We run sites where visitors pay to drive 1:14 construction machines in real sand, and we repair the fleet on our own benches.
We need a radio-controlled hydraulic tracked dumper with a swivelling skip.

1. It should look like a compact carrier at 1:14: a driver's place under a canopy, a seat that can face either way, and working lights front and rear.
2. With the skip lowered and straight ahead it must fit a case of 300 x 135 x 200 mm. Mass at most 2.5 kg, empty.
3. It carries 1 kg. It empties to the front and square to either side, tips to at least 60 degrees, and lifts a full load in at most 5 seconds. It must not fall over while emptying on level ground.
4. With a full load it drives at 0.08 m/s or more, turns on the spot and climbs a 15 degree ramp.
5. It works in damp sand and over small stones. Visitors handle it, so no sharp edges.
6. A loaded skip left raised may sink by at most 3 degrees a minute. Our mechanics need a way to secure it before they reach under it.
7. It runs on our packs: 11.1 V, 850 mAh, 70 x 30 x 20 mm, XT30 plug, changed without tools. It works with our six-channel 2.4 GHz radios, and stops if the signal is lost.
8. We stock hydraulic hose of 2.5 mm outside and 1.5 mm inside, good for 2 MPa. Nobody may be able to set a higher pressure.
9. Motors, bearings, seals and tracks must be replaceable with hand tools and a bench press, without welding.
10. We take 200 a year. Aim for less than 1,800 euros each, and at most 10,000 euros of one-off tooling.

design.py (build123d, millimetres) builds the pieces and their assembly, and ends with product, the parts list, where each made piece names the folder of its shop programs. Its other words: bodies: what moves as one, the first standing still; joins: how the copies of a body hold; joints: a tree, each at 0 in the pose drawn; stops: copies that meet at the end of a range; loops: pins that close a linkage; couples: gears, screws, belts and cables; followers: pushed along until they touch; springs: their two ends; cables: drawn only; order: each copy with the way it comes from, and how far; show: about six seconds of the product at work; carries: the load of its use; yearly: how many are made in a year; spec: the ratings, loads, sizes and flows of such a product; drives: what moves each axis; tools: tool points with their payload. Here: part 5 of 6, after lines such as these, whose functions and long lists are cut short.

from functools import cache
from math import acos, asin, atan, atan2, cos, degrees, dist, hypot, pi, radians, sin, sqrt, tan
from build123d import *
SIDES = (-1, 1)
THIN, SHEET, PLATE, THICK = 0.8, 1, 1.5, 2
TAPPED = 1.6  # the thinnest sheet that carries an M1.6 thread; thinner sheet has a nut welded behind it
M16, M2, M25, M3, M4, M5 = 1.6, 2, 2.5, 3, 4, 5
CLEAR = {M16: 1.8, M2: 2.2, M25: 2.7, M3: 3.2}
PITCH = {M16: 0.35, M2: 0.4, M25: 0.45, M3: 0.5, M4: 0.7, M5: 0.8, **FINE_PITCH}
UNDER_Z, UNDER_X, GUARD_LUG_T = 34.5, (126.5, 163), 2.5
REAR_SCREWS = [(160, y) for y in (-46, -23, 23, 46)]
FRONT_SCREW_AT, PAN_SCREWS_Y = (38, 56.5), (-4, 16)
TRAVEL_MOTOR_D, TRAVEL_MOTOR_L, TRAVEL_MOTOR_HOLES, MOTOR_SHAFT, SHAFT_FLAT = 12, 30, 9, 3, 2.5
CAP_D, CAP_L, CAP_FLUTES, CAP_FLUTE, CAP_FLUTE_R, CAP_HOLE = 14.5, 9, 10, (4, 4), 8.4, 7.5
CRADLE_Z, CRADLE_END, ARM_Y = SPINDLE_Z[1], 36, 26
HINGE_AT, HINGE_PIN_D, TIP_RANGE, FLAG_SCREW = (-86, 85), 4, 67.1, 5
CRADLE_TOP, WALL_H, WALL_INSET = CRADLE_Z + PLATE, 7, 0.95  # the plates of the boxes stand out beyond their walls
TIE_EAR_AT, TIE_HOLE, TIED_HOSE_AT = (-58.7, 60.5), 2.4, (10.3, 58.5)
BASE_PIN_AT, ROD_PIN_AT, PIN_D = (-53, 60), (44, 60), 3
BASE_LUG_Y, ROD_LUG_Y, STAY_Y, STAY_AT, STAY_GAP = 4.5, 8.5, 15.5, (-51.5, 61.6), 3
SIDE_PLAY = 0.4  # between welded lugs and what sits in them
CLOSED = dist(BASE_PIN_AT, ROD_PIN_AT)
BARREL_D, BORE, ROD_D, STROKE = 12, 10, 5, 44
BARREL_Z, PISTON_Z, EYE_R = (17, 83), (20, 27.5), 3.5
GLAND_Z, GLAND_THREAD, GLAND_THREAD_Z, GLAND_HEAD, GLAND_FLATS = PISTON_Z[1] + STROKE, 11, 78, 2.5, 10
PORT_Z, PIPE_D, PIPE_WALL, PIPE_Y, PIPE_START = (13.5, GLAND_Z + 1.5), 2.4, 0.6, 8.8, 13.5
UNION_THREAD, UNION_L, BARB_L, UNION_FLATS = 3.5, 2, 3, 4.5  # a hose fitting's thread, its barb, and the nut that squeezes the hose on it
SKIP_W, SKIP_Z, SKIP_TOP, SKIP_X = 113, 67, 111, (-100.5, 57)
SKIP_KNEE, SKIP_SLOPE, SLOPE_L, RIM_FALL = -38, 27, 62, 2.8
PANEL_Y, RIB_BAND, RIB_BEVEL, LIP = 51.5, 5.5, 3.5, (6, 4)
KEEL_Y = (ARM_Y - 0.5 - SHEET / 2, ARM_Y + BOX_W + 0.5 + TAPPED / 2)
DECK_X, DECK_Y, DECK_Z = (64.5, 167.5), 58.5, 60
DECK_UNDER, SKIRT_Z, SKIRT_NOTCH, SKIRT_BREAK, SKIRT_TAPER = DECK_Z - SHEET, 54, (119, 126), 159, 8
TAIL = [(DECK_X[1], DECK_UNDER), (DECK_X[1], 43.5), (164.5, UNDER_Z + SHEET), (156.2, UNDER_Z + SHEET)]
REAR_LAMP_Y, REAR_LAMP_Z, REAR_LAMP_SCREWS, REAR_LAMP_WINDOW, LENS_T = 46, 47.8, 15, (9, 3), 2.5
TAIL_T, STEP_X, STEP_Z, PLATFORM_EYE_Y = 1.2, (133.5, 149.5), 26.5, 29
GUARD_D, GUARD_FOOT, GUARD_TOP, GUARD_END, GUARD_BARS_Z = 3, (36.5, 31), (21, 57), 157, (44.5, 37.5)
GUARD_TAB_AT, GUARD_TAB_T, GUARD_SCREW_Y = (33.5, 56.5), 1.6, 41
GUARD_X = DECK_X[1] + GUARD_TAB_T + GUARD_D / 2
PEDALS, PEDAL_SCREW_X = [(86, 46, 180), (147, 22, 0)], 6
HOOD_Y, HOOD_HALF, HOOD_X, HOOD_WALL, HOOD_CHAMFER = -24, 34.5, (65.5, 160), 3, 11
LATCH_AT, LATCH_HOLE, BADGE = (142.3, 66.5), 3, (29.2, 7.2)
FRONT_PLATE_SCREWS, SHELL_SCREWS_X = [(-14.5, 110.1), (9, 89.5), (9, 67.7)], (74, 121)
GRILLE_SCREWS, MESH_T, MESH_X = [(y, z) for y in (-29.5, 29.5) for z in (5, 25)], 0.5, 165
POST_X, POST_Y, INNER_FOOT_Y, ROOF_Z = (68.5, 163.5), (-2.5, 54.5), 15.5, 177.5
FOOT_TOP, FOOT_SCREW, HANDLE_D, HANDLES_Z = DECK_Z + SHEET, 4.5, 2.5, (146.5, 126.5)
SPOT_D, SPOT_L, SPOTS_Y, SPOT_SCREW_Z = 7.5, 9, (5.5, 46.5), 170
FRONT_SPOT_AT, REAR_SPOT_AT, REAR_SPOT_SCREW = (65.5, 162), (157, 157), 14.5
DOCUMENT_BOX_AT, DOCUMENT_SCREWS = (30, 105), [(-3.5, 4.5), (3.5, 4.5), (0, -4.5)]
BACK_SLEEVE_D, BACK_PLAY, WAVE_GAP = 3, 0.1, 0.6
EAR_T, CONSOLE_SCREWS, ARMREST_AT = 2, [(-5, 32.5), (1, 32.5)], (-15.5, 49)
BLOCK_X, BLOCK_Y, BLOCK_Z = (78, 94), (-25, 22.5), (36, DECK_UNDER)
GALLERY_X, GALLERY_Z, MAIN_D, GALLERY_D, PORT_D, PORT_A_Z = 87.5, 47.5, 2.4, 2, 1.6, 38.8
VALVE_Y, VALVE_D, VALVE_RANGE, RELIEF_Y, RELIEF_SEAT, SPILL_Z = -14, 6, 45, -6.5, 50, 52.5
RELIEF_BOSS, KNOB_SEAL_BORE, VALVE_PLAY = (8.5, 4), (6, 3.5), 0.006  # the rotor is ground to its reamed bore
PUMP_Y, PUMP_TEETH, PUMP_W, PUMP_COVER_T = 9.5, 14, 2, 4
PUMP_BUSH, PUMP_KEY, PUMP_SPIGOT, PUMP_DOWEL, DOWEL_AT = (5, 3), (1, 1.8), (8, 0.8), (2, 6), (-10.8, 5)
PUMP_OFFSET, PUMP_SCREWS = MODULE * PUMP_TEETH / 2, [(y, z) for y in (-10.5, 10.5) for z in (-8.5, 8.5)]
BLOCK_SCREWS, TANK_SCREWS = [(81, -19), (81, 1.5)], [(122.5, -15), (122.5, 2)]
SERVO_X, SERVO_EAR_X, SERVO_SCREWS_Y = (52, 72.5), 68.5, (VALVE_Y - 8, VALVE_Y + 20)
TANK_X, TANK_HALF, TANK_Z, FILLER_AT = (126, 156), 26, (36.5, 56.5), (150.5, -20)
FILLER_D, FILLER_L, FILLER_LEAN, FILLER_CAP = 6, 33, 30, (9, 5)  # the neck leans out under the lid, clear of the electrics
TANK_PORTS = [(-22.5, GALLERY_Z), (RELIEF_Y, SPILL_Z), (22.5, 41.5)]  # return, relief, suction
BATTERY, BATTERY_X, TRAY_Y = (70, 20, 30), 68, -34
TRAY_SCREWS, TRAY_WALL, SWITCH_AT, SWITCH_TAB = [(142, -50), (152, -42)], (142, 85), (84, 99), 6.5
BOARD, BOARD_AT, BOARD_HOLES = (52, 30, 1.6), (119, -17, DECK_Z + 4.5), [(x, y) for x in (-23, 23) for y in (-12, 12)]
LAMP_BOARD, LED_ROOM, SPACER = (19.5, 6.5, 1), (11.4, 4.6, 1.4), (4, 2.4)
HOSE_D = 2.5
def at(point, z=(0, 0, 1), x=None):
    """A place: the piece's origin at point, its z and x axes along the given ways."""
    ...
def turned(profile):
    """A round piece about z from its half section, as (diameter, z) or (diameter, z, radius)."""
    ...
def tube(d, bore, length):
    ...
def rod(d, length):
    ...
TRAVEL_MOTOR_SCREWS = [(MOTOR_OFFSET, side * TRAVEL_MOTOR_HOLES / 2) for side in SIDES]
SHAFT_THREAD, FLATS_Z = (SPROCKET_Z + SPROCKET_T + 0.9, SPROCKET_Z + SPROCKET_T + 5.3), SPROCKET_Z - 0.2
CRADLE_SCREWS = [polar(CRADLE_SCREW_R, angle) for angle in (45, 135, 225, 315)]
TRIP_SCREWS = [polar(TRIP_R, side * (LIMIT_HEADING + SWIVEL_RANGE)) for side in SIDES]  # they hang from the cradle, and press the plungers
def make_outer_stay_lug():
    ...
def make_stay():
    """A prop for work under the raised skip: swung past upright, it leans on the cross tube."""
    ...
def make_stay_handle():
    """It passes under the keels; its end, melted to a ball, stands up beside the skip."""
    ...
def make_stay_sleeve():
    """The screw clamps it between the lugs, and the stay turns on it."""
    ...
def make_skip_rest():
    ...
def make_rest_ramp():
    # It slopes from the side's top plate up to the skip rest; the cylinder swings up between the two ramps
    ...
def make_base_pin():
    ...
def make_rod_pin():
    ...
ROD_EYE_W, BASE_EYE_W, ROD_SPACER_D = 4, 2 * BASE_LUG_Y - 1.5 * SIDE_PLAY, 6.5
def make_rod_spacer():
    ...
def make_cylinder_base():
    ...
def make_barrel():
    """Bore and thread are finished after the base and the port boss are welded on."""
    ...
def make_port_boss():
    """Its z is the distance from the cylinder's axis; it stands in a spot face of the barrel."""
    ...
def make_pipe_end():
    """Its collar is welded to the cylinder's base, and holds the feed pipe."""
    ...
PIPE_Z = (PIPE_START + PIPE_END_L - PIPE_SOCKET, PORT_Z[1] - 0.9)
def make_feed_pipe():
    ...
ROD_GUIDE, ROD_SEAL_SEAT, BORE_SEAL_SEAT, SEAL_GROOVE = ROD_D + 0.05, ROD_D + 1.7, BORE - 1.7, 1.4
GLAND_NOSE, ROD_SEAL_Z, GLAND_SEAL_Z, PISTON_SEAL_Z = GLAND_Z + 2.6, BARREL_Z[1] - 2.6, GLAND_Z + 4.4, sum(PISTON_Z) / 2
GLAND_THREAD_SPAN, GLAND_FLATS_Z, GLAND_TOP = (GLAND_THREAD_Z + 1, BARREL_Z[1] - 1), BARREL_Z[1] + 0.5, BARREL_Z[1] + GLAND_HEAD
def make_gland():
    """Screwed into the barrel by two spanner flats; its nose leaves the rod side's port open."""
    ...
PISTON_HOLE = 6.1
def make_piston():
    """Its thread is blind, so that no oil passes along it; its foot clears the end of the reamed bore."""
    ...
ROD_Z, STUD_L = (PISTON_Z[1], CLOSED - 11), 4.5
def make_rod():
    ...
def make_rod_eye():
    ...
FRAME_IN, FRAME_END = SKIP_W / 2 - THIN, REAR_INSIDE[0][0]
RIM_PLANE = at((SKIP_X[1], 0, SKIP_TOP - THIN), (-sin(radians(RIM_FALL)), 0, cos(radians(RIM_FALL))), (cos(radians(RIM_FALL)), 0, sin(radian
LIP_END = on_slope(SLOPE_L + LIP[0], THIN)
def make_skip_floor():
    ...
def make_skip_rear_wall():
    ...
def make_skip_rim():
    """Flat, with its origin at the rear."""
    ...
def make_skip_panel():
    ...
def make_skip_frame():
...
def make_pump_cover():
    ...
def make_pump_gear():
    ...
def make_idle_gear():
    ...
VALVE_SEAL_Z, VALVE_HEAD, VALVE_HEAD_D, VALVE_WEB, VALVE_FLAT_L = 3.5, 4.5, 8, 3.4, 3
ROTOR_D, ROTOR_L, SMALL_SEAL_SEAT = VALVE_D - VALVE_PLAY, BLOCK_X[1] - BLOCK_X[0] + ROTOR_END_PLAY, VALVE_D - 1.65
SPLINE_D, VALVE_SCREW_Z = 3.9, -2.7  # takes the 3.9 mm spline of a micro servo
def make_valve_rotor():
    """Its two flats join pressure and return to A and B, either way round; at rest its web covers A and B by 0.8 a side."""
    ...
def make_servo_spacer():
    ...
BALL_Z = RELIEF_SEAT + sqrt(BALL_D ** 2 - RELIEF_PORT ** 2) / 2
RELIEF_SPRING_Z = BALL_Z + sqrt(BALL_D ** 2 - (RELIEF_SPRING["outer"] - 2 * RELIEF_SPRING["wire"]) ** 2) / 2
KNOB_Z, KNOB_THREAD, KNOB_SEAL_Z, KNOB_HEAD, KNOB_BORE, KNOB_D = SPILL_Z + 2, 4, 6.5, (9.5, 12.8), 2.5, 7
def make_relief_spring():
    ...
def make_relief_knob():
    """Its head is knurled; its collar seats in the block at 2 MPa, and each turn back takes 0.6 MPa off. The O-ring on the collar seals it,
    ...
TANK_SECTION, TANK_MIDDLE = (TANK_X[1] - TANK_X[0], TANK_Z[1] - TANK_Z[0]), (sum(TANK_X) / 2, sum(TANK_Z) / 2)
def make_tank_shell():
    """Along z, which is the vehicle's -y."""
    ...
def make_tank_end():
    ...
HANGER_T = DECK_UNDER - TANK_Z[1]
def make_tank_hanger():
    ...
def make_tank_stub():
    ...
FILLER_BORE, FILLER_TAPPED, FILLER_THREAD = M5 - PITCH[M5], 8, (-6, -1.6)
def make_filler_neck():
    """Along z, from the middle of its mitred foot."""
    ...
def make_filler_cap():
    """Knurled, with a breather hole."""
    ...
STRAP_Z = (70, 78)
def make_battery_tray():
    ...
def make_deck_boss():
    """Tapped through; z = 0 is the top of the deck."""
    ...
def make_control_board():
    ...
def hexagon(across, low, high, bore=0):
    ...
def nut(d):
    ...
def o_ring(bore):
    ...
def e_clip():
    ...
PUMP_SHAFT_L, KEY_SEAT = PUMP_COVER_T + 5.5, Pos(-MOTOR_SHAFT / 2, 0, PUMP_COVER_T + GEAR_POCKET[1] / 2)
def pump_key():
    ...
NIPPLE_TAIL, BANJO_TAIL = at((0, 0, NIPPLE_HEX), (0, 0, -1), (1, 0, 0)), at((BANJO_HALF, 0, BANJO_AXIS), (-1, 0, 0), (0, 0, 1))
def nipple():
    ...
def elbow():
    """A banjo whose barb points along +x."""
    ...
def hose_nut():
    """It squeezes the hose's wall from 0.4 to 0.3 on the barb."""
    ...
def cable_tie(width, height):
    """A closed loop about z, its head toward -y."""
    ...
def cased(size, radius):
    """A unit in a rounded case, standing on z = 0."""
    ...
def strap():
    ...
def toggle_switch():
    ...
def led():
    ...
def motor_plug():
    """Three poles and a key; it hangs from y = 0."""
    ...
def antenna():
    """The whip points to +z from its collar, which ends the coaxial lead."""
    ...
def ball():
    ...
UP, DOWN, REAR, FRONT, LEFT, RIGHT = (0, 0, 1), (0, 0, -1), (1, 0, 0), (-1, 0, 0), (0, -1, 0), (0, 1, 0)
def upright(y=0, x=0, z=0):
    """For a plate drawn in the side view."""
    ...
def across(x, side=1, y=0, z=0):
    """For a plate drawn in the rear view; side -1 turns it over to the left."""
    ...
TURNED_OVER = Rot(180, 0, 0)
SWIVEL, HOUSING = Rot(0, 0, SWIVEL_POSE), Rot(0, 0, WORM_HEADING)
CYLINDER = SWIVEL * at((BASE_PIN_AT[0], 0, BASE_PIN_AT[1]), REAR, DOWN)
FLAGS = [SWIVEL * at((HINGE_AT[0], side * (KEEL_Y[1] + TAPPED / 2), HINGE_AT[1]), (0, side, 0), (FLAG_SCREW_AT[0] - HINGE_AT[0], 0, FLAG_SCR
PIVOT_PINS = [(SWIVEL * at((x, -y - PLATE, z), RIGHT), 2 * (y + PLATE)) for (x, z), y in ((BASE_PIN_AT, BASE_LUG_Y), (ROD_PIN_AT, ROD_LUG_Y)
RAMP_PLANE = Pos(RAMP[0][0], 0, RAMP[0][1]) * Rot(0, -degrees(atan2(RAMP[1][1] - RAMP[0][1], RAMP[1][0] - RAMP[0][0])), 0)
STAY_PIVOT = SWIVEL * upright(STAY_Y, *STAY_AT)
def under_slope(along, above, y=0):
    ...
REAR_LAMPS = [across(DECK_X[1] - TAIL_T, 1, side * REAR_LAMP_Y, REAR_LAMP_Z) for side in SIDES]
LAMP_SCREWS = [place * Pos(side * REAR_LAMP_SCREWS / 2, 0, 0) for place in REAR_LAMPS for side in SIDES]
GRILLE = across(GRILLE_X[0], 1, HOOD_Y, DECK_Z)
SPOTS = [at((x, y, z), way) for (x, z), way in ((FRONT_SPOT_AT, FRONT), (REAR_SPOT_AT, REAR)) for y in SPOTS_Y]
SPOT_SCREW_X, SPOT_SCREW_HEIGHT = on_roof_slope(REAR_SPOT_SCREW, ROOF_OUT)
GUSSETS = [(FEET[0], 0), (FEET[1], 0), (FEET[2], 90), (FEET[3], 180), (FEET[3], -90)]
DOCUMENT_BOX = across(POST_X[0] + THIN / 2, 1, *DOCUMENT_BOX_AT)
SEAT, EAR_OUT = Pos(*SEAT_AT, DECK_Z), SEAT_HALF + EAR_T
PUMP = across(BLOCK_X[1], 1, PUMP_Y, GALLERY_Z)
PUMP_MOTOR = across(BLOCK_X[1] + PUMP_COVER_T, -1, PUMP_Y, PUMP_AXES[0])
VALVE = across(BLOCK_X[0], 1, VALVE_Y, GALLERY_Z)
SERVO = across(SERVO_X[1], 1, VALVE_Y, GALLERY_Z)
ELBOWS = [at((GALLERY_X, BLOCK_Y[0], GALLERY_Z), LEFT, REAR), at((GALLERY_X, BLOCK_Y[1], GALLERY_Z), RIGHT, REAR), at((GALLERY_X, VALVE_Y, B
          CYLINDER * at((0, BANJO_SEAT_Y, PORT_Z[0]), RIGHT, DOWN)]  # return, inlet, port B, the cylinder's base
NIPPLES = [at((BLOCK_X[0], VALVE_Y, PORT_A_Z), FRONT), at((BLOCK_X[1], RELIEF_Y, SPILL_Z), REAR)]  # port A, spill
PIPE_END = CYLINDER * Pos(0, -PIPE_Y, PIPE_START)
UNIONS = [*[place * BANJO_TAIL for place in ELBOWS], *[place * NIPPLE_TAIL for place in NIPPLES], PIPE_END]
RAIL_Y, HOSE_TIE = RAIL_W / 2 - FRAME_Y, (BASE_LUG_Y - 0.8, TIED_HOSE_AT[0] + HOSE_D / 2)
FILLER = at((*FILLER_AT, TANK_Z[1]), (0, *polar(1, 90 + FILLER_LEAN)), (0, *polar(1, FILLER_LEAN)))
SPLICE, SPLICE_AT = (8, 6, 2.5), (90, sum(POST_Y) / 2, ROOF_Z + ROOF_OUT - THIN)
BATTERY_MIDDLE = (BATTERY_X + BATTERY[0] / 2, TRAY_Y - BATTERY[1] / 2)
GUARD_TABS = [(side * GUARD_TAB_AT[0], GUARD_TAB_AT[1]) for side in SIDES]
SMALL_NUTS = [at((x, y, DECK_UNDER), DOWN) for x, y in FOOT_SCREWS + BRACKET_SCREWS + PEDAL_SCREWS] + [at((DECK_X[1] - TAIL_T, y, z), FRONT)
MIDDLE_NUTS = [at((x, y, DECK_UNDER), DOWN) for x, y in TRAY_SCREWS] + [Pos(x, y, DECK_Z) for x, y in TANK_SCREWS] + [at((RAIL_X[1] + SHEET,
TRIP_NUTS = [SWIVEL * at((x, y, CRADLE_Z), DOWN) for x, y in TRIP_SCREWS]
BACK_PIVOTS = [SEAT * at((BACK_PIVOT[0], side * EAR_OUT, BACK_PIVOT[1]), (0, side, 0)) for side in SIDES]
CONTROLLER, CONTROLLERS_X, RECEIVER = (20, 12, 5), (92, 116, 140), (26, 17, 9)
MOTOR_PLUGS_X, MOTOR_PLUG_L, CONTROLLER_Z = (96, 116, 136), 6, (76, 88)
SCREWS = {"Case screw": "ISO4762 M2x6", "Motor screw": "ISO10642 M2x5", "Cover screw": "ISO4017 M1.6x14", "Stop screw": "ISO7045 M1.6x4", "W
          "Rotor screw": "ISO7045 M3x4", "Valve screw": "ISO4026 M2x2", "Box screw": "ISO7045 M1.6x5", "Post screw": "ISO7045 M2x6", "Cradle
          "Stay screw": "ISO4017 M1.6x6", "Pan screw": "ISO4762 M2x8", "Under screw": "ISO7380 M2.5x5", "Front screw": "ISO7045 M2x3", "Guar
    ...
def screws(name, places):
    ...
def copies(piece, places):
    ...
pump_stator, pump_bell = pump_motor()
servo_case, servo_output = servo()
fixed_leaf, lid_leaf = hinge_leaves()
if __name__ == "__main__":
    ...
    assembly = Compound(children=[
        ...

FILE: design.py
        SWIVEL * upright(STAY_Y + (STAY_GAP + SHEET) / 2) * make_outer_stay_lug(),  # Outer stay lug
        SWIVEL * across(CRADLE_END - PLATE / 2) * make_skip_rest(),  # Skip rest
        *copies(make_rest_ramp(), [SWIVEL * RAMP_PLANE * Pos(0, 0, SHEET / 2) * turn for turn in (TURNED_OVER, Pos())]),  # Rest ramp
        *copies(cable_tie(HOSE_TIE[1] - HOSE_TIE[0], HOSE_D), [SWIVEL * across(TIE_EAR_AT[0], 1, side * sum(HOSE_TIE) / 2, TIED_HOSE_AT[1]) for side in SIDES]),  # Hose tie
        STAY_PIVOT * make_stay_handle(),  # Stay handle
        STAY_PIVOT * make_stay(),  # Stay
        STAY_PIVOT * Pos(0, 0, -STAY_GAP / 2) * make_stay_sleeve(),  # Stay sleeve
        *screws("Stay screw", [STAY_PIVOT * TURNED_OVER * Pos(0, 0, STAY_GAP / 2 + SHEET)]),  # Stay screw
        *screws("Cradle screw", [SWIVEL * Pos(x, y, CRADLE_Z + PLATE) for x, y in CRADLE_SCREWS]),  # Cradle screw
        *screws("Trip screw", [SWIVEL * Pos(x, y, CRADLE_TOP) for x, y in TRIP_SCREWS]),  # Trip screw
        CYLINDER * make_cylinder_base(),  # Cylinder base
        CYLINDER * Pos(0, 0, BARREL_Z[0]) * make_barrel(),  # Barrel
        CYLINDER * at((0, 0, PORT_Z[1]), LEFT, DOWN) * make_port_boss(),  # Port boss
        CYLINDER * Pos(0, -PIPE_Y, PIPE_Z[0]) * make_feed_pipe(),  # Feed pipe
        PIPE_END * make_pipe_end(),  # Pipe end
        CYLINDER * make_gland(),  # Gland
        CYLINDER * Pos(0, 0, GLAND_SEAL_Z) * o_ring(8),  # Gland seal
        CYLINDER * Pos(0, 0, ROD_SEAL_Z) * o_ring(ROD_D),  # Rod seal
        CYLINDER * make_piston(),  # Piston
        CYLINDER * Pos(0, 0, PISTON_SEAL_Z) * o_ring(8),  # Piston seal
        CYLINDER * make_rod(),  # Rod
        CYLINDER * Pos(0, 0, CLOSED) * TURNED_OVER * make_rod_eye(),  # Rod eye
        PIVOT_PINS[0][0] * make_base_pin(),  # Base pin
        PIVOT_PINS[1][0] * make_rod_pin(),  # Rod pin
        *copies(e_clip(), [place * Pos(0, 0, grip + SIDE_PLAY + 0.02) * Rot(0, 0, -90) for place, grip in PIVOT_PINS]),  # Pin clip
        *copies(make_rod_spacer(), [SWIVEL * at((ROD_PIN_AT[0], side * (ROD_EYE_W + SIDE_PLAY) / 2, ROD_PIN_AT[1]), (0, side, 0)) for side in SIDES]),  # Rod spacer

        SWIVEL * make_skip_floor(),  # Skip floor
        SWIVEL * make_skip_rear_wall(),  # Skip rear wall
        SWIVEL * RIM_PLANE * Pos(0, 0, THIN / 2) * make_skip_rim(),  # Skip rim
        *copies(make_skip_panel(), [SWIVEL * upright(side * (PANEL_Y - THIN / 2)) for side in SIDES]),  # Skip panel
        *copies(make_skip_frame(), [SWIVEL * upright(side * (FRAME_IN + THIN / 2)) for side in SIDES]),  # Skip frame
        *copies(make_top_bevel(), [SWIVEL * Location(bevel_plane(0, side)) for side in SIDES]),  # Top bevel
        *copies(make_slope_bevel(), [SWIVEL * Location(bevel_plane(1, side)) for side in SIDES]),  # Slope bevel
        *copies(make_bottom_bevel(), [SWIVEL * Location(bevel_plane(2, side)) for side in SIDES]),  # Bottom bevel
        under_slope(SLOPE_L + LIP[0] / 2, THIN - LIP[1] / 2) * at((-FRAME_IN, 0, 0), REAR, RIGHT) * make_skip_lip(),  # Skip lip
        *copies(make_rail_cap(), [SWIVEL * across(SKIP_X[0] + THIN / 2, 1, side * (FRAME_IN + PANEL_Y) / 2, LIP_END[1] + 0.2) for side in SIDES]),  # Rail cap
        *copies(make_inner_keel(), [SWIVEL * upright(side * KEEL_Y[0]) for side in SIDES]),  # Inner keel
        *copies(make_outer_keel(), [SWIVEL * upright(side * KEEL_Y[1]) for side in SIDES]),  # Outer keel
        under_slope(16, -SHEET / 2) * make_centre_rib(),  # Centre rib
        under_slope(8, -SHEET / 2) * make_cross_rib(),  # Cross rib
        under_slope(0, 0, STAY_Y) * make_stay_catch(),  # Stay catch
        *copies(make_rod_lug(), [SWIVEL * upright(side * (ROD_LUG_Y + PLATE / 2)) for side in SIDES]),  # Rod lug
        *copies(make_hinge_pin(), FLAGS),  # Hinge pin
        *copies(make_pin_flag(), FLAGS),  # Pin flag
        *screws("Flag screw", [place * Pos(FLAG_SCREW, 0, THIN) for place in FLAGS]),  # Flag screw

        Pos(0, 0, DECK_Z) * make_deck(),  # Deck
        *copies(make_deck_boss(), [Pos(x, y, DECK_Z) for x, y in BOARD_SCREWS + BLOCK_SCREWS]),  # Deck boss
        *copies(nut(M16), SMALL_NUTS),  # Small weld nut
        *copies(nut(M2), MIDDLE_NUTS + TRIP_NUTS),  # Middle weld nut
        *copies(nut(M25), [Pos(x, y, TAIL[-1][1] + TAIL_T) * Rot(0, 0, 90) for x, y in REAR_SCREWS]),  # Large weld nut
        make_left_skirt(),  # Left skirt
        make_right_skirt(),  # Right skirt
        across(DECK_X[0] + SHEET / 2) * make_front_strip(),  # Front strip
        *copies(make_platform_eye(), [across(DECK_X[0] - SHEET / 2, 1, side * PLATFORM_EYE_Y) for side in SIDES]),  # Platform eye
        make_rear_panel(),  # Rear panel
        Pos(sum(STEP_X) / 2, 0, 0) * make_step(),  # Step
        Pos(sum(POST_X) / 2, POST_Y[1], DECK_Z) * make_tread_strip(),  # Tread strip
        Pos(POST_X[1] - 3.5, (INNER_FOOT_Y + POST_Y[1]) / 2, DECK_Z) * Rot(0, 0, 90) * make_rear_tread(),  # Rear tread
        *screws("Under screw", [at((x, y, UNDER_Z), DOWN) for x, y in REAR_SCREWS]),  # Under screw
        *screws("Front screw", [at((DECK_X[0], side * FRONT_SCREW_AT[0], FRONT_SCREW_AT[1]), FRONT) for side in SIDES]),  # Front screw
        *copies(make_pedal(), [Pos(x, y, DECK_Z) * Rot(0, 0, turn) for x, y, turn in PEDALS]),  # Pedal
        *screws("Pedal screw", [Pos(x, y, DECK_Z + SHEET) for x, y in PEDAL_SCREWS]),  # Pedal screw
        *copies(make_lamp_lens(), REAR_LAMPS),  # Lamp lens
        *copies(make_lamp_board(), [place * Pos(0, 0, -LENS_T - LAMP_BOARD[2]) for place in REAR_LAMPS]),  # Lamp board
        *screws("Lamp screw", [place * Pos(0, 0, TAIL_T) for place in LAMP_SCREWS]),  # Lamp screw
        *copies(nut(M16), [place * TURNED_OVER * Pos(0, 0, LENS_T + LAMP_BOARD[2]) for place in LAMP_SCREWS]),  # Lamp nut
        make_guard_hoop(),  # Guard hoop
        *copies(make_guard_wing(), [Pos(GUARD_X, 0, 0) * Rot(0, 0, turn) for turn in (180, 0)]),  # Guard wing
        Pos(GUARD_X, 0, GUARD_BARS_Z[0]) * make_upper_guard_bar(),  # Upper guard bar
        Pos(GUARD_X, 0, GUARD_BARS_Z[1]) * make_lower_guard_bar(),  # Lower guard bar
        *copies(make_guard_tab(), [across(DECK_X[1] + GUARD_TAB_T / 2, 1, y, z) for y, z in GUARD_TABS]),  # Guard tab
        *copies(make_guard_foot(), [across(GUARD_END - PLATE / 2, 1, side * GUARD_SCREW_Y, GUARD_FOOT[1]) * Rot(0, 0, -90 * side) for side in SIDES]),  # Guard foot
        *screws("Guard screw", [at((GUARD_END, side * GUARD_SCREW_Y, GUARD_FOOT[1]), REAR) for side in SIDES]),  # Guard screw
        *screws("Tab screw", [at((DECK_X[1] + GUARD_TAB_T, y, z), REAR) for y, z in GUARD_TABS]),  # Tab screw

        make_hood_shell(),  # Hood shell
        make_hood_lid(),  # Hood lid
        upright(SHEET - PLATE - DECK_Y) * make_side_panel(),  # Side panel
        upright(-DECK_Y, *LATCH_AT) * make_latch(),  # Latch
        *copies(fixed_leaf, HOOD_HINGES),  # Fixed hinge leaf
        *copies(lid_leaf, HOOD_HINGES),  # Lid hinge leaf
        across(HOOD_X[0]) * make_hood_front(),  # Hood front
        *screws("Plate screw", [at((DECK_X[0], y, z), FRONT) for y, z in FRONT_PLATE_SCREWS]),  # Plate screw
        *screws("Shell screw", [at((x, y, DECK_UNDER), DOWN) for x, y in SHELL_SCREWS]),  # Shell screw
        Pos(0, HOOD_Y, DECK_Z) * make_grille_bracket(),  # Grille bracket
        *screws("Bracket screw", [Pos(x, y, DECK_Z + TAPPED) for x, y in BRACKET_SCREWS]),  # Bracket screw
        GRILLE * Pos(0, 0, MESH_Z) * make_grille_mesh(),  # Grille mesh
        GRILLE * make_grille(),  # Grille
        *screws("Grille screw", [GRILLE * Pos(u, v, GRILLE_DEPTH) for u, v in GRILLE_SCREWS]),  # Grille screw

        make_outer_hoop(),  # Outer hoop
        make_inner_hoop(),  # Inner hoop
        make_roof(),  # Roof
        upright(SCREEN_EDGE, 112, ROOF_Z) * make_roof_bar(),  # Roof bar
        across(POST_X[0]) * make_front_screen(),  # Front screen
        across(POST_X[1]) * make_rear_screen(),  # Rear screen
        *copies(make_grab_handle(), [Pos(x, POST_Y[1], z) * Rot(0, 0, turn) for x, z, turn in zip(POST_X, HANDLES_Z, (0, 180))]),  # Grab handle
        *copies(make_canopy_foot(), [Pos(x, y, DECK_Z + SHEET / 2) * Rot(0, 0, turn) for x, y, turn in FEET]),  # Canopy foot
        *copies(make_gusset(), [Pos(x, y, FOOT_TOP) * Rot(0, 0, turn) * upright() for (x, y, _), turn in GUSSETS]),  # Gusset
        *screws("Foot screw", [Pos(x, y, FOOT_TOP) for x, y in FOOT_SCREWS]),  # Foot screw
        Pos(*SPLICE_AT) * TURNED_OVER * cased(SPLICE, 0.8),  # Lead splice
        DOCUMENT_BOX * make_document_box(),  # Document box
        *screws("Document screw", [DOCUMENT_BOX * at((u, v, -THIN), DOWN) for u, v in DOCUMENT_SCREWS]),  # Document screw
        *copies(make_spot_housing(), SPOTS),  # Spot housing
        *copies(make_spot_lens(), SPOTS),  # Spot lens
        *copies(led(), [place * Pos(0, 0, -SPOT_LENS[1] - LED_L) for place in SPOTS]),  # Spot LED
        *copies(tube(SPOT_LEAD_HOLE - 0.05, 1.05, 2), [place * Pos(0, 0, -SPOT_L - 0.5) for place in SPOTS]),  # Spot grommet
        *copies(make_front_spot_bracket(), [across(VISOR_X + THIN + TAPPED / 2, 1, y, FRONT_SPOT_AT[1]) for y in SPOTS_Y]),  # Front spot bracket
        *copies(make_rear_spot_bracket(), [Pos(0, y, 0) for y in SPOTS_Y]),  # Rear spot bracket
        *screws("Spot screw", [at((x, y, z), way) for x, z, way in ((VISOR_X, SPOT_SCREW_Z, FRONT), (SPOT_SCREW_X, SPOT_SCREW_HEIGHT, tuple(ROOF_UP))) for y in SPOTS_Y]),  # Spot screw

        SEAT * make_pedestal(),  # Pedestal
        SEAT * TURNED_OVER * turned([(M3, -INSERT_L), (INSERT_D, -INSERT_L), (INSERT_D, 0), (M3, 0)]),  # Seat insert
        SEAT * make_seat_pivot(),  # Seat pivot
        SEAT * Pos(0, 0, -SHEET - WAVE_GAP + 0.05) * tube(9, 4.3, 0.5),  # Wave washer
        SEAT * make_cushion(),  # Cushion
        SEAT * make_backrest(),  # Backrest
        SEAT * Pos(ARMREST_AT[0], EAR_OUT, ARMREST_AT[1]) * make_armrest(),  # Armrest
        SEAT * make_console(),  # Console
        *copies(make_backrest_sleeve(), [place * Pos(0, 0, -EAR_T - BACK_PLAY) for place in BACK_PIVOTS]),  # Backrest sleeve
        *copies(tube(5, BACK_SLEEVE_D + 0.1, 0.5), [place * Pos(0, 0, 0.05) for place in BACK_PIVOTS]),  # Backrest washer
        *screws("Seat screw", [place * Pos(0, 0, WAVE_GAP) for place in BACK_PIVOTS]),  # Seat screw
        *screws("Armrest screw", [SEAT * at((ARMREST_AT[0], EAR_OUT + ARMREST_W - 1.5, ARMREST_AT[1]), RIGHT)]),  # Armrest screw
        *screws("Console screw", [SEAT * at((x, -EAR_OUT - CONSOLE_LEG, z), LEFT) for x, z in CONSOLE_SCREWS]),  # Console screw

        make_pump_block(),  # Pump block
        PUMP * make_pump_cover(),  # Pump cover
        PUMP * Pos(0, -PUMP_OFFSET, -PUMP_W - 0.02) * make_pump_gear(),  # Pump gear
        PUMP * Pos(0, PUMP_OFFSET, -PUMP_W - 0.02) * Rot(0, 0, 180 / PUMP_TEETH) * make_idle_gear(),  # Idle gear
        PUMP * Pos(0, PUMP_OFFSET, -5) * rod(MOTOR_SHAFT, 6),  # Gear pin
        PUMP * Pos(*DOWEL_AT, 1.2 - PUMP_DOWEL[1]) * rod(*PUMP_DOWEL),  # Cover dowel
        PUMP * Pos(0, -PUMP_OFFSET, -GEAR_POCKET[1] - PUMP_BUSH[1]) * tube(PUMP_BUSH[0] + 0.02, MOTOR_SHAFT + 0.02, PUMP_BUSH[1]),  # Pump bush
        PUMP_MOTOR * KEY_SEAT * pump_key(),  # Pump key
        PUMP * Pos(0, 0, -0.375) * o_ring(PUMP_SEAL),  # Pump seal
        PUMP * Pos(0, -PUMP_OFFSET, PUMP_COVER_T - PUMP_SPIGOT[1] - SEAL_GROOVE / 2) * o_ring(MOTOR_SHAFT),  # Shaft seal
        PUMP_MOTOR * pump_stator,  # Pump motor
        PUMP_MOTOR * pump_bell,  # Pump motor bell
        *screws("Pump screw", [PUMP * Pos(y, z, PUMP_COVER_T + PLATE) for y, z in PUMP_SCREWS]),  # Pump screw
        VALVE * make_valve_rotor(),  # Valve rotor
        VALVE * Pos(0, 0, VALVE_SEAL_Z) * o_ring(4.2),  # Valve seal
        VALVE * Pos(0, 0, BLOCK_X[1] - BLOCK_X[0] - SEAL_GROOVE / 2) * o_ring(VALVE_D),  # Rear valve seal
        VALVE * Pos(0, 0, ROTOR_L) * tube(9, CLEAR[M3], THIN),  # Rotor washer
        *screws("Rotor screw", [VALVE * Pos(0, 0, ROTOR_L + THIN)]),  # Rotor screw
        SERVO * servo_case,  # Servo
        SERVO * servo_output,  # Servo output
        *screws("Valve screw", [VALVE * at((0, SPLINE_D / 2 + 1.98, VALVE_SCREW_Z), RIGHT)]),  # Valve screw
        *copies(make_servo_spacer(), [across(SERVO_EAR_X, 1, y, GALLERY_Z) for y in SERVO_SCREWS_Y]),  # Servo spacer
        *screws("Servo screw", [at((SERVO_EAR_X - PLATE, y, GALLERY_Z), FRONT) for y in SERVO_SCREWS_Y]),  # Servo screw
        Pos(GALLERY_X, RELIEF_Y, BALL_Z) * ball(),  # Relief ball
        Pos(GALLERY_X, RELIEF_Y, RELIEF_SPRING_Z) * make_relief_spring(),  # Relief spring
        Pos(GALLERY_X, RELIEF_Y, KNOB_Z) * make_relief_knob(),  # Relief knob
        Pos(GALLERY_X, RELIEF_Y, KNOB_Z + KNOB_SEAL_Z) * o_ring(4.2),  # Knob seal
        *copies(elbow(), ELBOWS),  # Banjo
        *copies(nipple(), NIPPLES),  # Nipple
        *copies(hose_nut(), UNIONS),  # Hose nut
        upright(TANK_HALF, *TANK_MIDDLE) * make_tank_shell(),  # Tank shell
        *copies(make_tank_end(), [upright(side * (TANK_HALF + SHEET / 2), *TANK_MIDDLE) for side in SIDES]),  # Tank end

        Pos(0, 0, TANK_Z[1] + HANGER_T / 2) * make_tank_hanger(),  # Tank hanger
        *copies(make_tank_stub(), [at((TANK_X[0] - 5.5, y, z), REAR) for y, z in TANK_PORTS]),  # Tank stub
        FILLER * make_filler_neck(),  # Filler neck
        FILLER * Pos(0, 0, FILLER_L) * make_filler_cap(),  # Filler cap
        *screws("Block screw", [at((x, y, BLOCK_Z[0]), DOWN) for x, y in BLOCK_SCREWS]),  # Block screw
        *screws("Tank screw", [at((x, y, TANK_Z[1]), DOWN) for x, y in TANK_SCREWS]),  # Tank screw

        make_battery_tray(),  # Battery tray
        *screws("Tray screw", [Pos(x, y, DECK_Z + SHEET) for x, y in TRAY_SCREWS]),  # Tray screw
        Pos(*BATTERY_MIDDLE, DECK_Z + SHEET) * cased(BATTERY, 2),  # Battery
        Pos(BATTERY_MIDDLE[0], BATTERY_MIDDLE[1] + SHEET / 2, STRAP_Z[0]) * strap(),  # Battery strap
        at((SWITCH_AT[0], TRAY_Y + SHEET, SWITCH_AT[1]), LEFT) * toggle_switch(),  # Main switch
        at((SWITCH_AT[0], TRAY_Y, SWITCH_AT[1]), LEFT) * hexagon(10, 0, 3.2, 6),  # Switch nut
        Pos(*BOARD_AT) * make_control_board(),  # Control board
        *screws("Board screw", [Pos(x, y, BOARD_AT[2] + BOARD[2]) for x, y in BOARD_SCREWS]),  # Board screw
        *copies(cased(CONTROLLER, 1), [upright(HOOD_Y + HOOD_HALF - HOOD_WALL, x, 82) for x in CONTROLLERS_X]),  # Speed controller
        *copies(motor_plug(), [upright(HOOD_Y + HOOD_HALF - HOOD_WALL, x, CONTROLLER_Z[0]) for x in MOTOR_PLUGS_X]),  # Motor plug
        across(HOOD_X[0], 1, -14, 82) * cased(RECEIVER, 1),  # Receiver
        Pos(*ANTENNA_AT, DECK_UNDER) * antenna(),  # Antenna
    ])


# ---------------------------------------------------------------- Pieces

STAINLESS, BAR, HARD, ALUMINIUM, BRASS = "stainless steel 304", "stainless steel 303", "stainless steel 420", "aluminium 6061-T6", "brass C360"
ORANGE, GREY, BRIGHT, BLACK = "#f0441c paint", "#3f4347 paint", "stainless steel", "#17181a paint"

# What is made: material, finish, and how many of each
MADE = [
    (STAINLESS, GREY, {"Rail": 2, "Cross member": 1, "Front outrigger": 4, "Front strap": 2, "Outrigger sole": 2, "Outrigger rib": 4,
                       "Front plate": 1, "Coupling plate": 1, "Lifting eye": 2, "Swivel table": 1, "Left doubler": 1,
                       "Right doubler": 1, "Side plate": 2, "Platform lug": 2, "Rear outrigger": 4, "Rear strap": 2, "Left under plate": 1, "Right under plate": 1, "Guard lug": 2, "Beam": 2,
                       "Anchor tube": 2, "Beam rib": 2, "Pivot boss": 4, "Pivot ear": 8, "Roller bracket": 4, "Beam guard": 2, "Beam end": 2, "Carrier post": 2, "Belly pan": 1, "Bogie cheek": 8,
                       "Cradle base": 1, "Cradle side": 2, "Outer wall": 2, "Inner wall": 2, "Cradle arm": 4, "Arm back": 2, "Arm sole": 2, "Hinge boss": 2, "Arm collar": 2,
                       "Cross tube": 1, "Base lug": 2, "Inner stay lug": 1, "Outer stay lug": 1, "Skip rest": 1, "Rest ramp": 2,
                       "Deck": 1, "Deck boss": 6, "Left skirt": 1, "Right skirt": 1, "Front strip": 1, "Platform eye": 2, "Rear panel": 1, "Step": 1, "Tread strip": 1, "Rear tread": 1,
                       "Guard hoop": 1, "Guard wing": 2, "Upper guard bar": 1, "Lower guard bar": 1, "Guard tab": 2, "Guard foot": 2, "Hood front": 1, "Grille bracket": 1, "Grille mesh": 1,
                       "Outer hoop": 1, "Inner hoop": 1, "Roof": 1, "Roof bar": 1, "Front screen": 1, "Rear screen": 1, "Grab handle": 2, "Canopy foot": 4, "Gusset": 5}),
    (STAINLESS, ORANGE, {"Skip floor": 1, "Skip rear wall": 1, "Skip rim": 1, "Skip panel": 2, "Skip frame": 2, "Top bevel": 2, "Slope bevel": 2, "Bottom bevel": 2, "Skip lip": 1, "Rail cap": 2,
                         "Inner keel": 2, "Outer keel": 2, "Centre rib": 1, "Cross rib": 1, "Stay catch": 1, "Rod lug": 2}),
    (STAINLESS, BRIGHT, {"Axle sleeve": 12, "Pivot sleeve": 4, "Idler sleeve": 2, "Stop sleeve": 2, "Idler bar": 2, "Idler fork": 4, "Recoil spring": 2, "Spring seat": 2, "Sprocket": 2, "Sprocket collar": 2,
                         "Stop block": 1, "Stay": 1, "Stay handle": 1, "Stay sleeve": 1, "Cylinder base": 1,
                         "Barrel": 1, "Port boss": 1, "Feed pipe": 1, "Pipe end": 1, "Hinge pin": 2, "Pin flag": 2, "Pedal": 2, "Front spot bracket": 2, "Rear spot bracket": 2, "Spot housing": 4, "Relief spring": 1,
                         "Tank shell": 1, "Tank end": 2, "Tank hanger": 1, "Tank stub": 3, "Filler neck": 1, "Battery tray": 1}),
    (BAR, BRIGHT, {"Roller": 12, "Idler": 2, "Carrier axle": 2, "Carrier disc": 4, "Gear shaft": 2, "Worm": 1, "Spindle": 1, "Anti-tip post": 4, "Rod": 1, "Rod eye": 1, "Seat pivot": 1, "Valve rotor": 1}),
    (HARD, BRIGHT, {"Base pin": 1, "Rod pin": 1, "Pump gear": 1, "Idle gear": 1}),
    (BRASS, "brass", {"Pinion": 2, "Worm wheel": 1, "Gland": 1, "Piston": 1, "Rod spacer": 2, "Servo spacer": 2, "Backrest sleeve": 2, "Relief knob": 1, "Filler cap": 1}),
    (ALUMINIUM, "black anodised", {"Gear cover": 2, "Gear case": 2, "Hub cap": 2, "Swivel housing": 1, "Swivel cover": 1, "Pump block": 1, "Pump cover": 1}),
    (ALUMINIUM, "aluminium", {"Motor box": 1}),
    (ALUMINIUM, ORANGE, {"Hood lid": 1}),
    (ALUMINIUM, GREY, {"Hood shell": 1, "Side panel": 1, "Grille": 1}),
    ("PA12", "#1b1c1e plastic", {"Pedestal": 1, "Cushion": 1, "Backrest": 1, "Armrest": 1, "Console": 1, "Latch": 1, "Document box": 1}),
    ("acetal (POM)", "black plastic", {"Hose guide": 1}),
    ("acrylic", "clear", {"Lamp lens": 2, "Spot lens": 4}),
    ("rubber NR", "black rubber", {"Track": 2}),
    ("FR4", "#1f6b3a plastic", {"Control board": 1}),
    ("FR4", "white plastic", {"Lamp board": 2}),
]


def thread(d, start, end, male=False, forms=False):
    return {"male": male, "d": d, "pitch": -PITCH[d] if forms else PITCH[d], "from": list(start), "to": list(end)}


def unit(name, grams, finish, material="steel", **more):
    return {"bought": name, "grams": grams, "finish": finish, "material": material, **more}


def forming_screw(name):
    d, length = map(float, SCREWS[name].split(" M")[1].split("x"))
    return unit(f"thread-forming screw for plastics {d:g}x{length:g}", 0.15, BRIGHT, STAINLESS, threads=[thread(d, (0, 0, 0), (0, 0, -length), True, True)])


def axle_bolt(length):
    return unit(f"hexagon flange bolt M1.6x{length}", 0.4, BRIGHT, STAINLESS, threads=[thread(M16, (0, 0, 6 - length), (0, 0, -length), True)])


TRAVEL_UNIT, SWIVEL_UNIT = "brushless planetary gear motor 12 mm, 11.1 V 1.5 A, 64:1, 0.14 N m at 155 rpm", "gear motor N20, 12 V 0.3 A, 100:1, 0.02 N m at 280 rpm"
# The pump's motor is wound and flanged to the maker's order
PUMP_UNIT, SERVO_UNIT, HINGE_UNIT = "brushless outrunner motor 1306 with flange, spigot and keyseat, 11.1 V 2 A, 1000 rpm/V", "micro servo 5 V 0.6 A, metal gears, 0.2 N m", "miniature friction hinge 12 mm with pegs, 0.01 N m"
CONTROLLER_UNIT = "brushless speed controller 3S 7 A, reversing, with low-voltage cut-off, failsafe and keyed motor plug"
LIMIT_UNIT = "sealed subminiature limit switch, changeover, 12 V 2 A, with sprung pin plunger and 3-core lead"
DIODE_UNIT = "four diodes 1N4007, 1 A, soldered in heat-shrink sleeve, with keyed 2-pole plug 1 A for the swivel motor's lead"


def fitting(name, grams, tail):
    ends = [(tail * Pos(0, 0, z)).position for z in (0, -UNION_L)]
    return unit(name, grams, "nickel", BRASS, threads=[thread(M3, (0, 0, 0), (0, 0, -NIPPLE_THREAD), True), thread(UNION_THREAD, *ends, True)])


SCREW_COUNTS = {"Case screw": 4, "Motor screw": 4, "Cover screw": 5, "Stop screw": 3, "Wheel screw": 3, "Rotor screw": 1, "Valve screw": 1, "Box screw": 2, "Post screw": 4, "Cradle screw": 4, "Flag screw": 2,
                "Stay screw": 1, "Pan screw": 2, "Under screw": 4, "Front screw": 2, "Guard screw": 2, "Tab screw": 2, "Lamp screw": 4, "Pedal screw": 2, "Shell screw": 2, "Plate screw": 3, "Bracket screw": 2,
                "Grille screw": 4, "Foot screw": 4, "Spot screw": 4, "Pump screw": 4, "Servo screw": 2, "Block screw": 2, "Tank screw": 2, "Tray screw": 2, "Board screw": 4,
                "Limit screw": 4, "Trip screw": 2}

# What is bought: how many, and what
BOUGHT = {
    **{name: (count, {"bought": SCREWS[name], "finish": BRIGHT}) for name, count in SCREW_COUNTS.items()},
    **{name: (count, forming_screw(name)) for name, count in {"Document screw": 3, "Seat screw": 2, "Armrest screw": 1, "Console screw": 2}.items()},
    **{name: (count, {"bought": size}) for name, count, size in (
        ("Wheel bearing inner", 32, "BEARING 683"), ("Wheel bearing outer", 32, "BEARING 683"), ("Stop pin", 3, "ISO2338 2x6"), ("Switch nut", 1, "ISO4035 M6x0.75"),
        ("Lamp nut", 4, "ISO4032 M1.6"), ("Pin clip", 2, "DIN6799 2.3"), ("Seat insert", 1, f"INSERT M3x{INSERT_L}"), ("Relief ball", 1, "BALL 2.5"), ("Cover dowel", 1, "ISO2338 2x6"))},
    **{name: (count, {"bought": f"ISO4032 M{d:g}", "material": STAINLESS, "finish": GREY}) for name, count, d in (("Small weld nut", 10, M16), ("Middle weld nut", 8, M2), ("Large weld nut", 4, M25))},
    "Grommet": (2, unit("open rubber grommet for a 5 mm notch in 2 mm sheet", 0.1, "black rubber", "rubber NBR")), "Spot grommet": (4, unit("silicone sleeve 2 x 1, 2 long", 0.01, "black rubber", "silicone")),
    "Lead splice": (1, unit("soldered splice in heat-shrink sleeve", 0.15, "black plastic", "PVC")),
    **{name: (count, unit("cable tie 1.8 mm", 0.1, "black plastic", "PA6")) for name, count in (("Rail tie", 3), ("Hose tie", 2))},
    "Track tape": (4, unit("endless woven aramid tape 412 x 7 x 0.2, dipped for rubber", 0.6, "black fabric", "fabric", flexible=True)),
    "Snap ring": (1, unit("snap ring SB 8 for an 8 mm bore", 0.1, "steel", "spring steel", flexible=True)), "Rotor washer": (1, unit("washer DIN 9021 3.2 x 9 x 0.8", 0.3, BRIGHT, STAINLESS)),
    "Carrier ring": (4, unit("snap ring SB 7 for a 7 mm bore", 0.1, "steel", "spring steel", flexible=True)),
    "Gear pin": (1, unit("hardened and ground dowel pin ISO 8734 3 m6 x 6, 60 HRC", 0.3, "steel", "bearing steel 100Cr6")),
    "Pump bush": (1, unit("sintered bronze bush 3 x 5 x 3", 0.3, "brass", "sintered bronze")), "Pump key": (1, unit("parallel key 1 x 1 x 1.8", 0.02, "steel")),
    "Wave washer": (1, unit("wave washer 4.3 x 9, light spring, 1 high, 40 N a mm", 0.1, BRIGHT, STAINLESS)),
    "Backrest washer": (2, unit("wave washer 3.1 x 5, light spring, 1 high, 40 N a mm", 0.02, BRIGHT, STAINLESS)),
    **{name: (count, {"bought": f"ORING {bore}x1", "material": "rubber NBR"}) for name, count, bore in (
        ("Rod seal", 1, ROD_D), ("Piston seal", 1, 8), ("Gland seal", 1, 8), ("Pump seal", 1, PUMP_SEAL), ("Shaft seal", 1, MOTOR_SHAFT), ("Valve seal", 1, 4.2),
        ("Rear valve seal", 1, VALVE_D), ("Knob seal", 1, 4.2))},
    "Axle bolt": (16, axle_bolt(22)), "Short bolt": (4, axle_bolt(13)),
    "Axle nut": (20, unit("serrated hexagon flange nut M1.6", 0.1, BRIGHT, STAINLESS, threads=[thread(M16, (0, 0, 0), (0, 0, 1.9))])),
    "Shaft bearing inner": (6, unit("ball bearing MR85 5x8x2.5", 0.15, "steel")), "Shaft bearing outer": (6, unit("ball bearing MR85 5x8x2.5", 0.25, "steel")),
    "Spindle bearing inner": (2, unit("flanged ball bearing F6702 15x21x4", 1.5, "steel")), "Spindle bearing outer": (2, unit("flanged ball bearing F6702 15x21x4", 2.3, "steel")),
    "Travel motor": (2, unit(TRAVEL_UNIT, 19, "steel", threads=[thread(M2, (0, y, 0), (0, y, -4)) for _, y in TRAVEL_MOTOR_SCREWS])), "Travel motor shaft": (2, unit(TRAVEL_UNIT, 0.5, "steel")),
    "Swivel motor": (1, unit(SWIVEL_UNIT, 9, "steel")), "Swivel motor shaft": (1, unit(SWIVEL_UNIT, 0.6, "steel")),
    "Pump motor": (1, unit(PUMP_UNIT, 9, BLACK)), "Pump motor bell": (1, unit(PUMP_UNIT, 6, BLACK)),
    "Servo": (1, unit(SERVO_UNIT, 12, "black plastic", "ABS")), "Servo output": (1, unit(SERVO_UNIT, 1, "brass", BRASS)),
    "Fixed hinge leaf": (2, unit(HINGE_UNIT, 0.4, BRIGHT, STAINLESS)), "Lid hinge leaf": (2, unit(HINGE_UNIT, 0.3, BRIGHT, STAINLESS)),
    "Banjo": (4, fitting("banjo fitting M3 with sealing washers, for 2.5 mm hose and union nut", 0.8, BANJO_TAIL)),
    "Nipple": (2, fitting("hose nipple M3 with sealing washer, for 2.5 mm hose and union nut", 0.5, NIPPLE_TAIL)),
    "Hose nut": (7, unit("union nut M3.5x0.35 for 2.5 mm hose", 0.4, "nickel", BRASS, threads=[thread(UNION_THREAD, (0, 0, -0.2), (0, 0, -UNION_L - 0.4))])),
    "Spot LED": (4, unit("white flat-top LED 3 mm, 3 V 20 mA, wired and sleeved", 0.1, "clear", "acrylic")),
    "Battery": (1, unit("lithium-polymer pack 3S 11.1 V 850 mAh, with 10 A protection board, thermistor and XT30 plug", 75, "#2a4d8f plastic", "PVC")),
    "Main switch": (1, unit("miniature toggle switch 28 V 10 A", 6, "#2a4d8f plastic", "PA6", threads=[{"male": True, "d": 6, "pitch": 0.75, "from": [0, 0, 0], "to": [0, 0, 7]}])),
    "Limit switch": (2, unit(LIMIT_UNIT, 0.7, "black plastic", "PBT-GF30")), "Limit plunger": (2, unit(LIMIT_UNIT, 0.01, "black plastic", "acetal (POM)")),
    "Limit diodes": (1, unit(DIODE_UNIT, 1.2, "black plastic", "PVC")), "Swivel plug": (1, unit(DIODE_UNIT, 0.1, "white plastic", "PA6")),
    "Battery strap": (1, unit("hook-and-loop strap 8 mm", 1, "black fabric", "fabric")),
    "Speed controller": (3, unit(CONTROLLER_UNIT, 4, "black plastic", "PVC")), "Motor plug": (3, unit(CONTROLLER_UNIT, 0.3, "white plastic", "PA6")),
    "Receiver": (1, unit("6-channel 2.4 GHz receiver, 5 V 40 mA", 5, "black plastic", "ABS")),
    "Antenna": (1, unit("2.4 GHz whip antenna 26 mm, sleeved, on a 1.13 coaxial lead with U.FL plug", 0.5, "black plastic", "PVC")),
}
COUNTS = {**{name: count for *_, names in MADE for name, count in names.items()}, **{name: count for name, (count, _) in BOUGHT.items()}}
MADE_THREADS = {
    "Gear shaft": [thread(M4, (0, 0, SHAFT_THREAD[0]), (0, 0, SHAFT_THREAD[1]), True)], "Hub cap": [thread(M4, (0, 0, 0), (0, 0, CAP_HOLE - 1.1))],
    "Rod": [thread(M3, (0, 0, z + side * 1.1), (0, 0, z + side * STUD_L), True) for z, side in zip(ROD_Z, SIDES)],
    "Piston": [thread(M3, (0, 0, PISTON_Z[1]), (0, 0, PISTON_Z[1] - PISTON_HOLE + 0.8))], "Rod eye": [thread(M3, (0, 0, CLOSED - ROD_Z[1]), (0, 0, CLOSED - ROD_Z[1] - 5))],
    "Relief knob": [thread(M4, (0, 0, 0), (0, 0, KNOB_THREAD), True)], "Pump block": [thread(M4, (GALLERY_X, RELIEF_Y, RELIEF_TOP - KNOB_SEAL_BORE[1]), (GALLERY_X, RELIEF_Y, SPILL_Z + 1))],
    "Filler cap": [thread(M5, (0, 0, FILLER_THREAD[1]), (0, 0, FILLER_THREAD[0]), True)], "Filler neck": [thread(M5, (0, 0, FILLER_L), (0, 0, FILLER_L - FILLER_TAPPED))],
    "Gland": [thread(GLAND_THREAD, *[(0, 0, z) for z in GLAND_THREAD_SPAN], True)], "Barrel": [thread(GLAND_THREAD, *[(0, 0, z - BARREL_Z[0]) for z in (BARREL_Z[1], GLAND_THREAD_Z + 0.8)])],
    "Pipe end": [thread(UNION_THREAD, (0, 0, 0), (0, 0, -UNION_L), True)],
}
PIECES = {**{name: {"folder": name.lower().replace(" ", "_").replace("-", "_"), "material": material, "finish": finish, **({"threads": MADE_THREADS[name]} if name in MADE_THREADS else {})}
             for material, finish, names in MADE for name in names}, **{name: what for name, (_, what) in BOUGHT.items()}}


def every(*names):
    return [f"{name}-{k + 1}" for name in names for k in range(COUNTS[name])]


def some(name, *numbers):
    return [f"{name}-{k}" for k in numbers]


def share(k, of, *names):
    """The kth of so many equal shares of these pieces' copies."""
    return [copy for name in names for copy in every(name)[k * COUNTS[name] // of:(k + 1) * COUNTS[name] // of]]


def joined(how, host, *guests):
    """Joins the host's copies to each guest's, spread evenly. Either may be a piece's name or a list of copies."""
    lists = [every(item) if isinstance(item, str) else item for item in (host, *guests)]
    return [[lists[0][k * len(lists[0]) // n], other[k * len(other) // n], how] for other in lists[1:] for n in [max(len(lists[0]), len(other))] for k in range(n)]


# ---------------------------------------------------------------- Bodies, joins and joints

HANDS, BOGIE_ROLLERS = ("left", "right"), [(2, 3), (4, 5), (8, 9), (10, 11)]
CRADLE_WELDMENT = ("Cradle base", "Cradle side", "Outer wall", "Inner wall", "Cradle arm", "Arm back", "Arm sole", "Hinge boss", "Arm collar", "Cross tube", "Base lug", "Inner stay lug", "Outer stay lug",
                   "Skip rest", "Rest ramp")
SKIP_WELDMENT = tuple(MADE[1][2])


def wheel_rings(ring, *wheels):
    """The rings in these wheels: 1 to 12 are the rollers, 13 and 14 the idlers."""
    return some(f"Wheel bearing {ring}", *[2 * wheel - k for wheel in wheels for k in (1, 0)])


def axle_set(*numbers):
    return [copy for name in ("Axle bolt", "Axle nut") for copy in some(name, *numbers)]


BODIES = {
    "frame": ["Swivel table-1"],
    **{f"{hand} sprocket": share(k, 2, "Gear shaft", "Sprocket collar", "Sprocket", "Hub cap") + share(k, 3, "Shaft bearing inner") for k, hand in enumerate(HANDS)},
    **{f"{hand} pinion": share(k, 2, "Pinion", "Travel motor shaft") for k, hand in enumerate(HANDS)},
    **{f"{hand} tensioner": share(k, 2, "Idler bar", "Idler fork", "Idler sleeve") + wheel_rings("inner", 13 + k) + [f"Short bolt-{k + 1}", f"Axle nut-{17 + k}"] for k, hand in enumerate(HANDS)},
    **{f"{hand} idler": [f"Idler-{k + 1}", *wheel_rings("outer", 13 + k)] for k, hand in enumerate(HANDS)},
    **{f"bogie {k + 1}": share(k, 4, "Bogie cheek", "Pivot sleeve") + some("Axle sleeve", *rollers) + axle_set(13 + k, *rollers) + wheel_rings("inner", *rollers) for k, rollers in enumerate(BOGIE_ROLLERS)},
    **{f"roller {k}": [f"Roller-{k}", *wheel_rings("outer", k)] for k in range(1, 13)},
    **{f"carrier {k}": [f"Carrier disc-{k}", f"Carrier ring-{k}", f"Wheel bearing outer-{28 + k}"] for k in range(1, 5)},
    "worm": every("Worm", "Swivel motor shaft") + share(2, 3, "Shaft bearing inner"),
    "cradle": every(*CRADLE_WELDMENT, "Hose tie", "Stay sleeve", "Stay screw", "Cradle screw", "Spindle", "Hose guide", "Worm wheel", "Wheel screw", "Spindle bearing inner", "Base pin") + some("Stop pin", 1, 2) + ["Pin clip-1"]
              + every("Trip screw") + some("Middle weld nut", 7, 8),
    **{f"{hand} limit": [f"Limit plunger-{k}"] for k, hand in enumerate(HANDS, 1)},
    "stay": every("Stay", "Stay handle"),
    "barrel": every("Cylinder base", "Barrel", "Port boss", "Feed pipe", "Pipe end", "Gland", "Gland seal", "Rod seal") + ["Banjo-4", *some("Hose nut", 4, 7)],
    "rod": every("Piston", "Piston seal", "Rod", "Rod eye"),
    "skip": every(*SKIP_WELDMENT, "Hinge pin", "Pin flag", "Flag screw", "Rod pin", "Rod spacer") + ["Pin clip-2"],
    "hood": every("Hood lid", "Side panel", "Latch", "Lid hinge leaf"),
    "seat": every("Pedestal", "Seat insert", "Seat pivot", "Cushion", "Console", "Console screw") + ["Stop pin-3"],
    "backrest": every("Backrest", "Backrest sleeve", "Backrest washer", "Armrest", "Armrest screw", "Seat screw"),
    "valve": every("Valve rotor", "Valve seal", "Rotor washer", "Rotor screw", "Valve screw", "Servo output"),
    "pump": every("Pump gear", "Pump key", "Pump motor bell"),
    "idle gear": every("Idle gear"),
}

JOINS = [
    *joined("weld", "Rail", "Swivel table", "Cross member", some("Front outrigger", 1, 3), "Side plate"), *joined("weld", "Swivel table", "Left doubler", "Right doubler"),
    *joined("weld", "Front outrigger", "Front strap", "Outrigger sole"), *joined("weld", "Outrigger sole", "Outrigger rib"), *joined("weld", "Front strap", "Lifting eye"),
    *joined("weld", "Rear outrigger", "Rear strap"), *joined("weld", "Front plate", some("Front outrigger", 2, 4)), *joined("weld", "Front plate", "Coupling plate"),
    *joined("weld", "Side plate", "Platform lug", "Rear outrigger", "Guard lug", every("Left under plate", "Right under plate")),
    *joined("weld", "Beam", "Front outrigger", "Rear outrigger", "Anchor tube", "Beam rib", "Pivot ear", "Roller bracket", "Beam guard", "Beam end", "Carrier post"), *joined("weld", "Pivot boss", "Pivot ear"),
    *joined("weld", "Idler bar", "Idler fork"), *joined("weld", "Stay", "Stay handle"),
    *joined("weld", "Cradle base", "Outer wall", "Inner wall", "Cradle arm", "Skip rest", some("Middle weld nut", 7, 8)),
    *joined("weld", "Cradle side", "Outer wall", "Inner wall", "Rest ramp"), *joined("weld", "Skip rest", "Rest ramp"),
    *joined("weld", "Cradle arm", "Arm back", "Arm sole", "Hinge boss"), *joined("weld", "Arm collar", some("Cradle arm", 1, 4)), *joined("weld", "Outer wall", some("Cradle arm", 1, 4)),
    *joined("weld", "Cross tube", "Cradle arm", "Base lug", "Inner stay lug", "Outer stay lug"),
    *joined("weld", "Skip floor", "Skip rear wall", "Skip panel", "Skip frame", "Skip lip", "Inner keel", "Outer keel", "Centre rib", "Cross rib", "Stay catch", "Rod lug"),
    *joined("weld", "Skip rim", "Skip rear wall", "Skip panel", "Skip frame"), *joined("weld", "Skip frame", "Top bevel", "Slope bevel", "Bottom bevel", "Rail cap"),
    *joined("weld", "Skip panel", "Top bevel", "Slope bevel", "Bottom bevel"), *joined("weld", "Hinge pin", "Pin flag"),
    *joined("weld", "Deck", "Left skirt", "Right skirt", "Front strip", "Rear panel", "Tread strip", "Rear tread"), *joined("weld", "Front strip", "Platform eye"), *joined("weld", "Right skirt", "Step"),
    *joined("weld", "Deck", "Deck boss", some("Small weld nut", *range(1, 9)), some("Middle weld nut", 1, 2, 3, 4)), *joined("weld", "Belly pan", some("Middle weld nut", 5, 6)),
    *joined("weld", "Rear panel", "Left skirt", "Right skirt", some("Small weld nut", 9, 10), "Large weld nut"),
    *joined("weld", "Guard hoop", "Guard wing", "Upper guard bar", "Lower guard bar", "Guard foot"), *joined("weld", "Guard wing", "Guard tab"),
    *joined("weld", every("Inner hoop", "Outer hoop"), "Roof", "Roof bar", "Front screen", "Rear screen"), *joined("weld", "Outer hoop", "Grab handle", some("Canopy foot", 2, 4), some("Gusset", 2, 4, 5)),
    *joined("weld", "Inner hoop", some("Canopy foot", 1, 3), some("Gusset", 1, 3)), *joined("weld", some("Canopy foot", 1, 2, 3, 4, 4), "Gusset"),
    *joined("weld", "Spot housing", every("Front spot bracket", "Rear spot bracket")),
    *joined("weld", "Tank shell", "Tank end", "Tank hanger", "Tank stub", "Filler neck"),
    *joined("weld", "Barrel", "Cylinder base", "Port boss"), *joined("weld", "Feed pipe", "Port boss", "Pipe end"), *joined("weld", "Cylinder base", "Pipe end"),
    *joined("press", every("Roller", "Idler"), wheel_rings("outer", *range(1, 15))), *joined("press", "Carrier disc", wheel_rings("outer", 15, 16)),
    *joined("press", "Carrier axle", "Carrier post", wheel_rings("inner", 15, 16)), *joined("press", every("Gear shaft", "Worm"), "Shaft bearing inner"),
    *joined("press", "Spindle", "Spindle bearing inner"),
    *joined("press", "Worm wheel", some("Stop pin", 1, 2)), *joined("press", "Pump block", "Gear pin", "Cover dowel"),  # m6 dowels in reamed holes, which their covers keep in
    *joined("press", "Pump block", "Pump bush"), *joined("overmould", "Track", "Track tape"), *joined("snap", "Swivel housing", "Snap ring"), *joined("snap", "Carrier disc", "Carrier ring"),
    *joined("press", "Pedestal", "Seat insert"),  # the knurled insert is melted in
    *joined("glue", "Hood shell", "Fixed hinge leaf"), *joined("glue", "Hood lid", "Lid hinge leaf"),
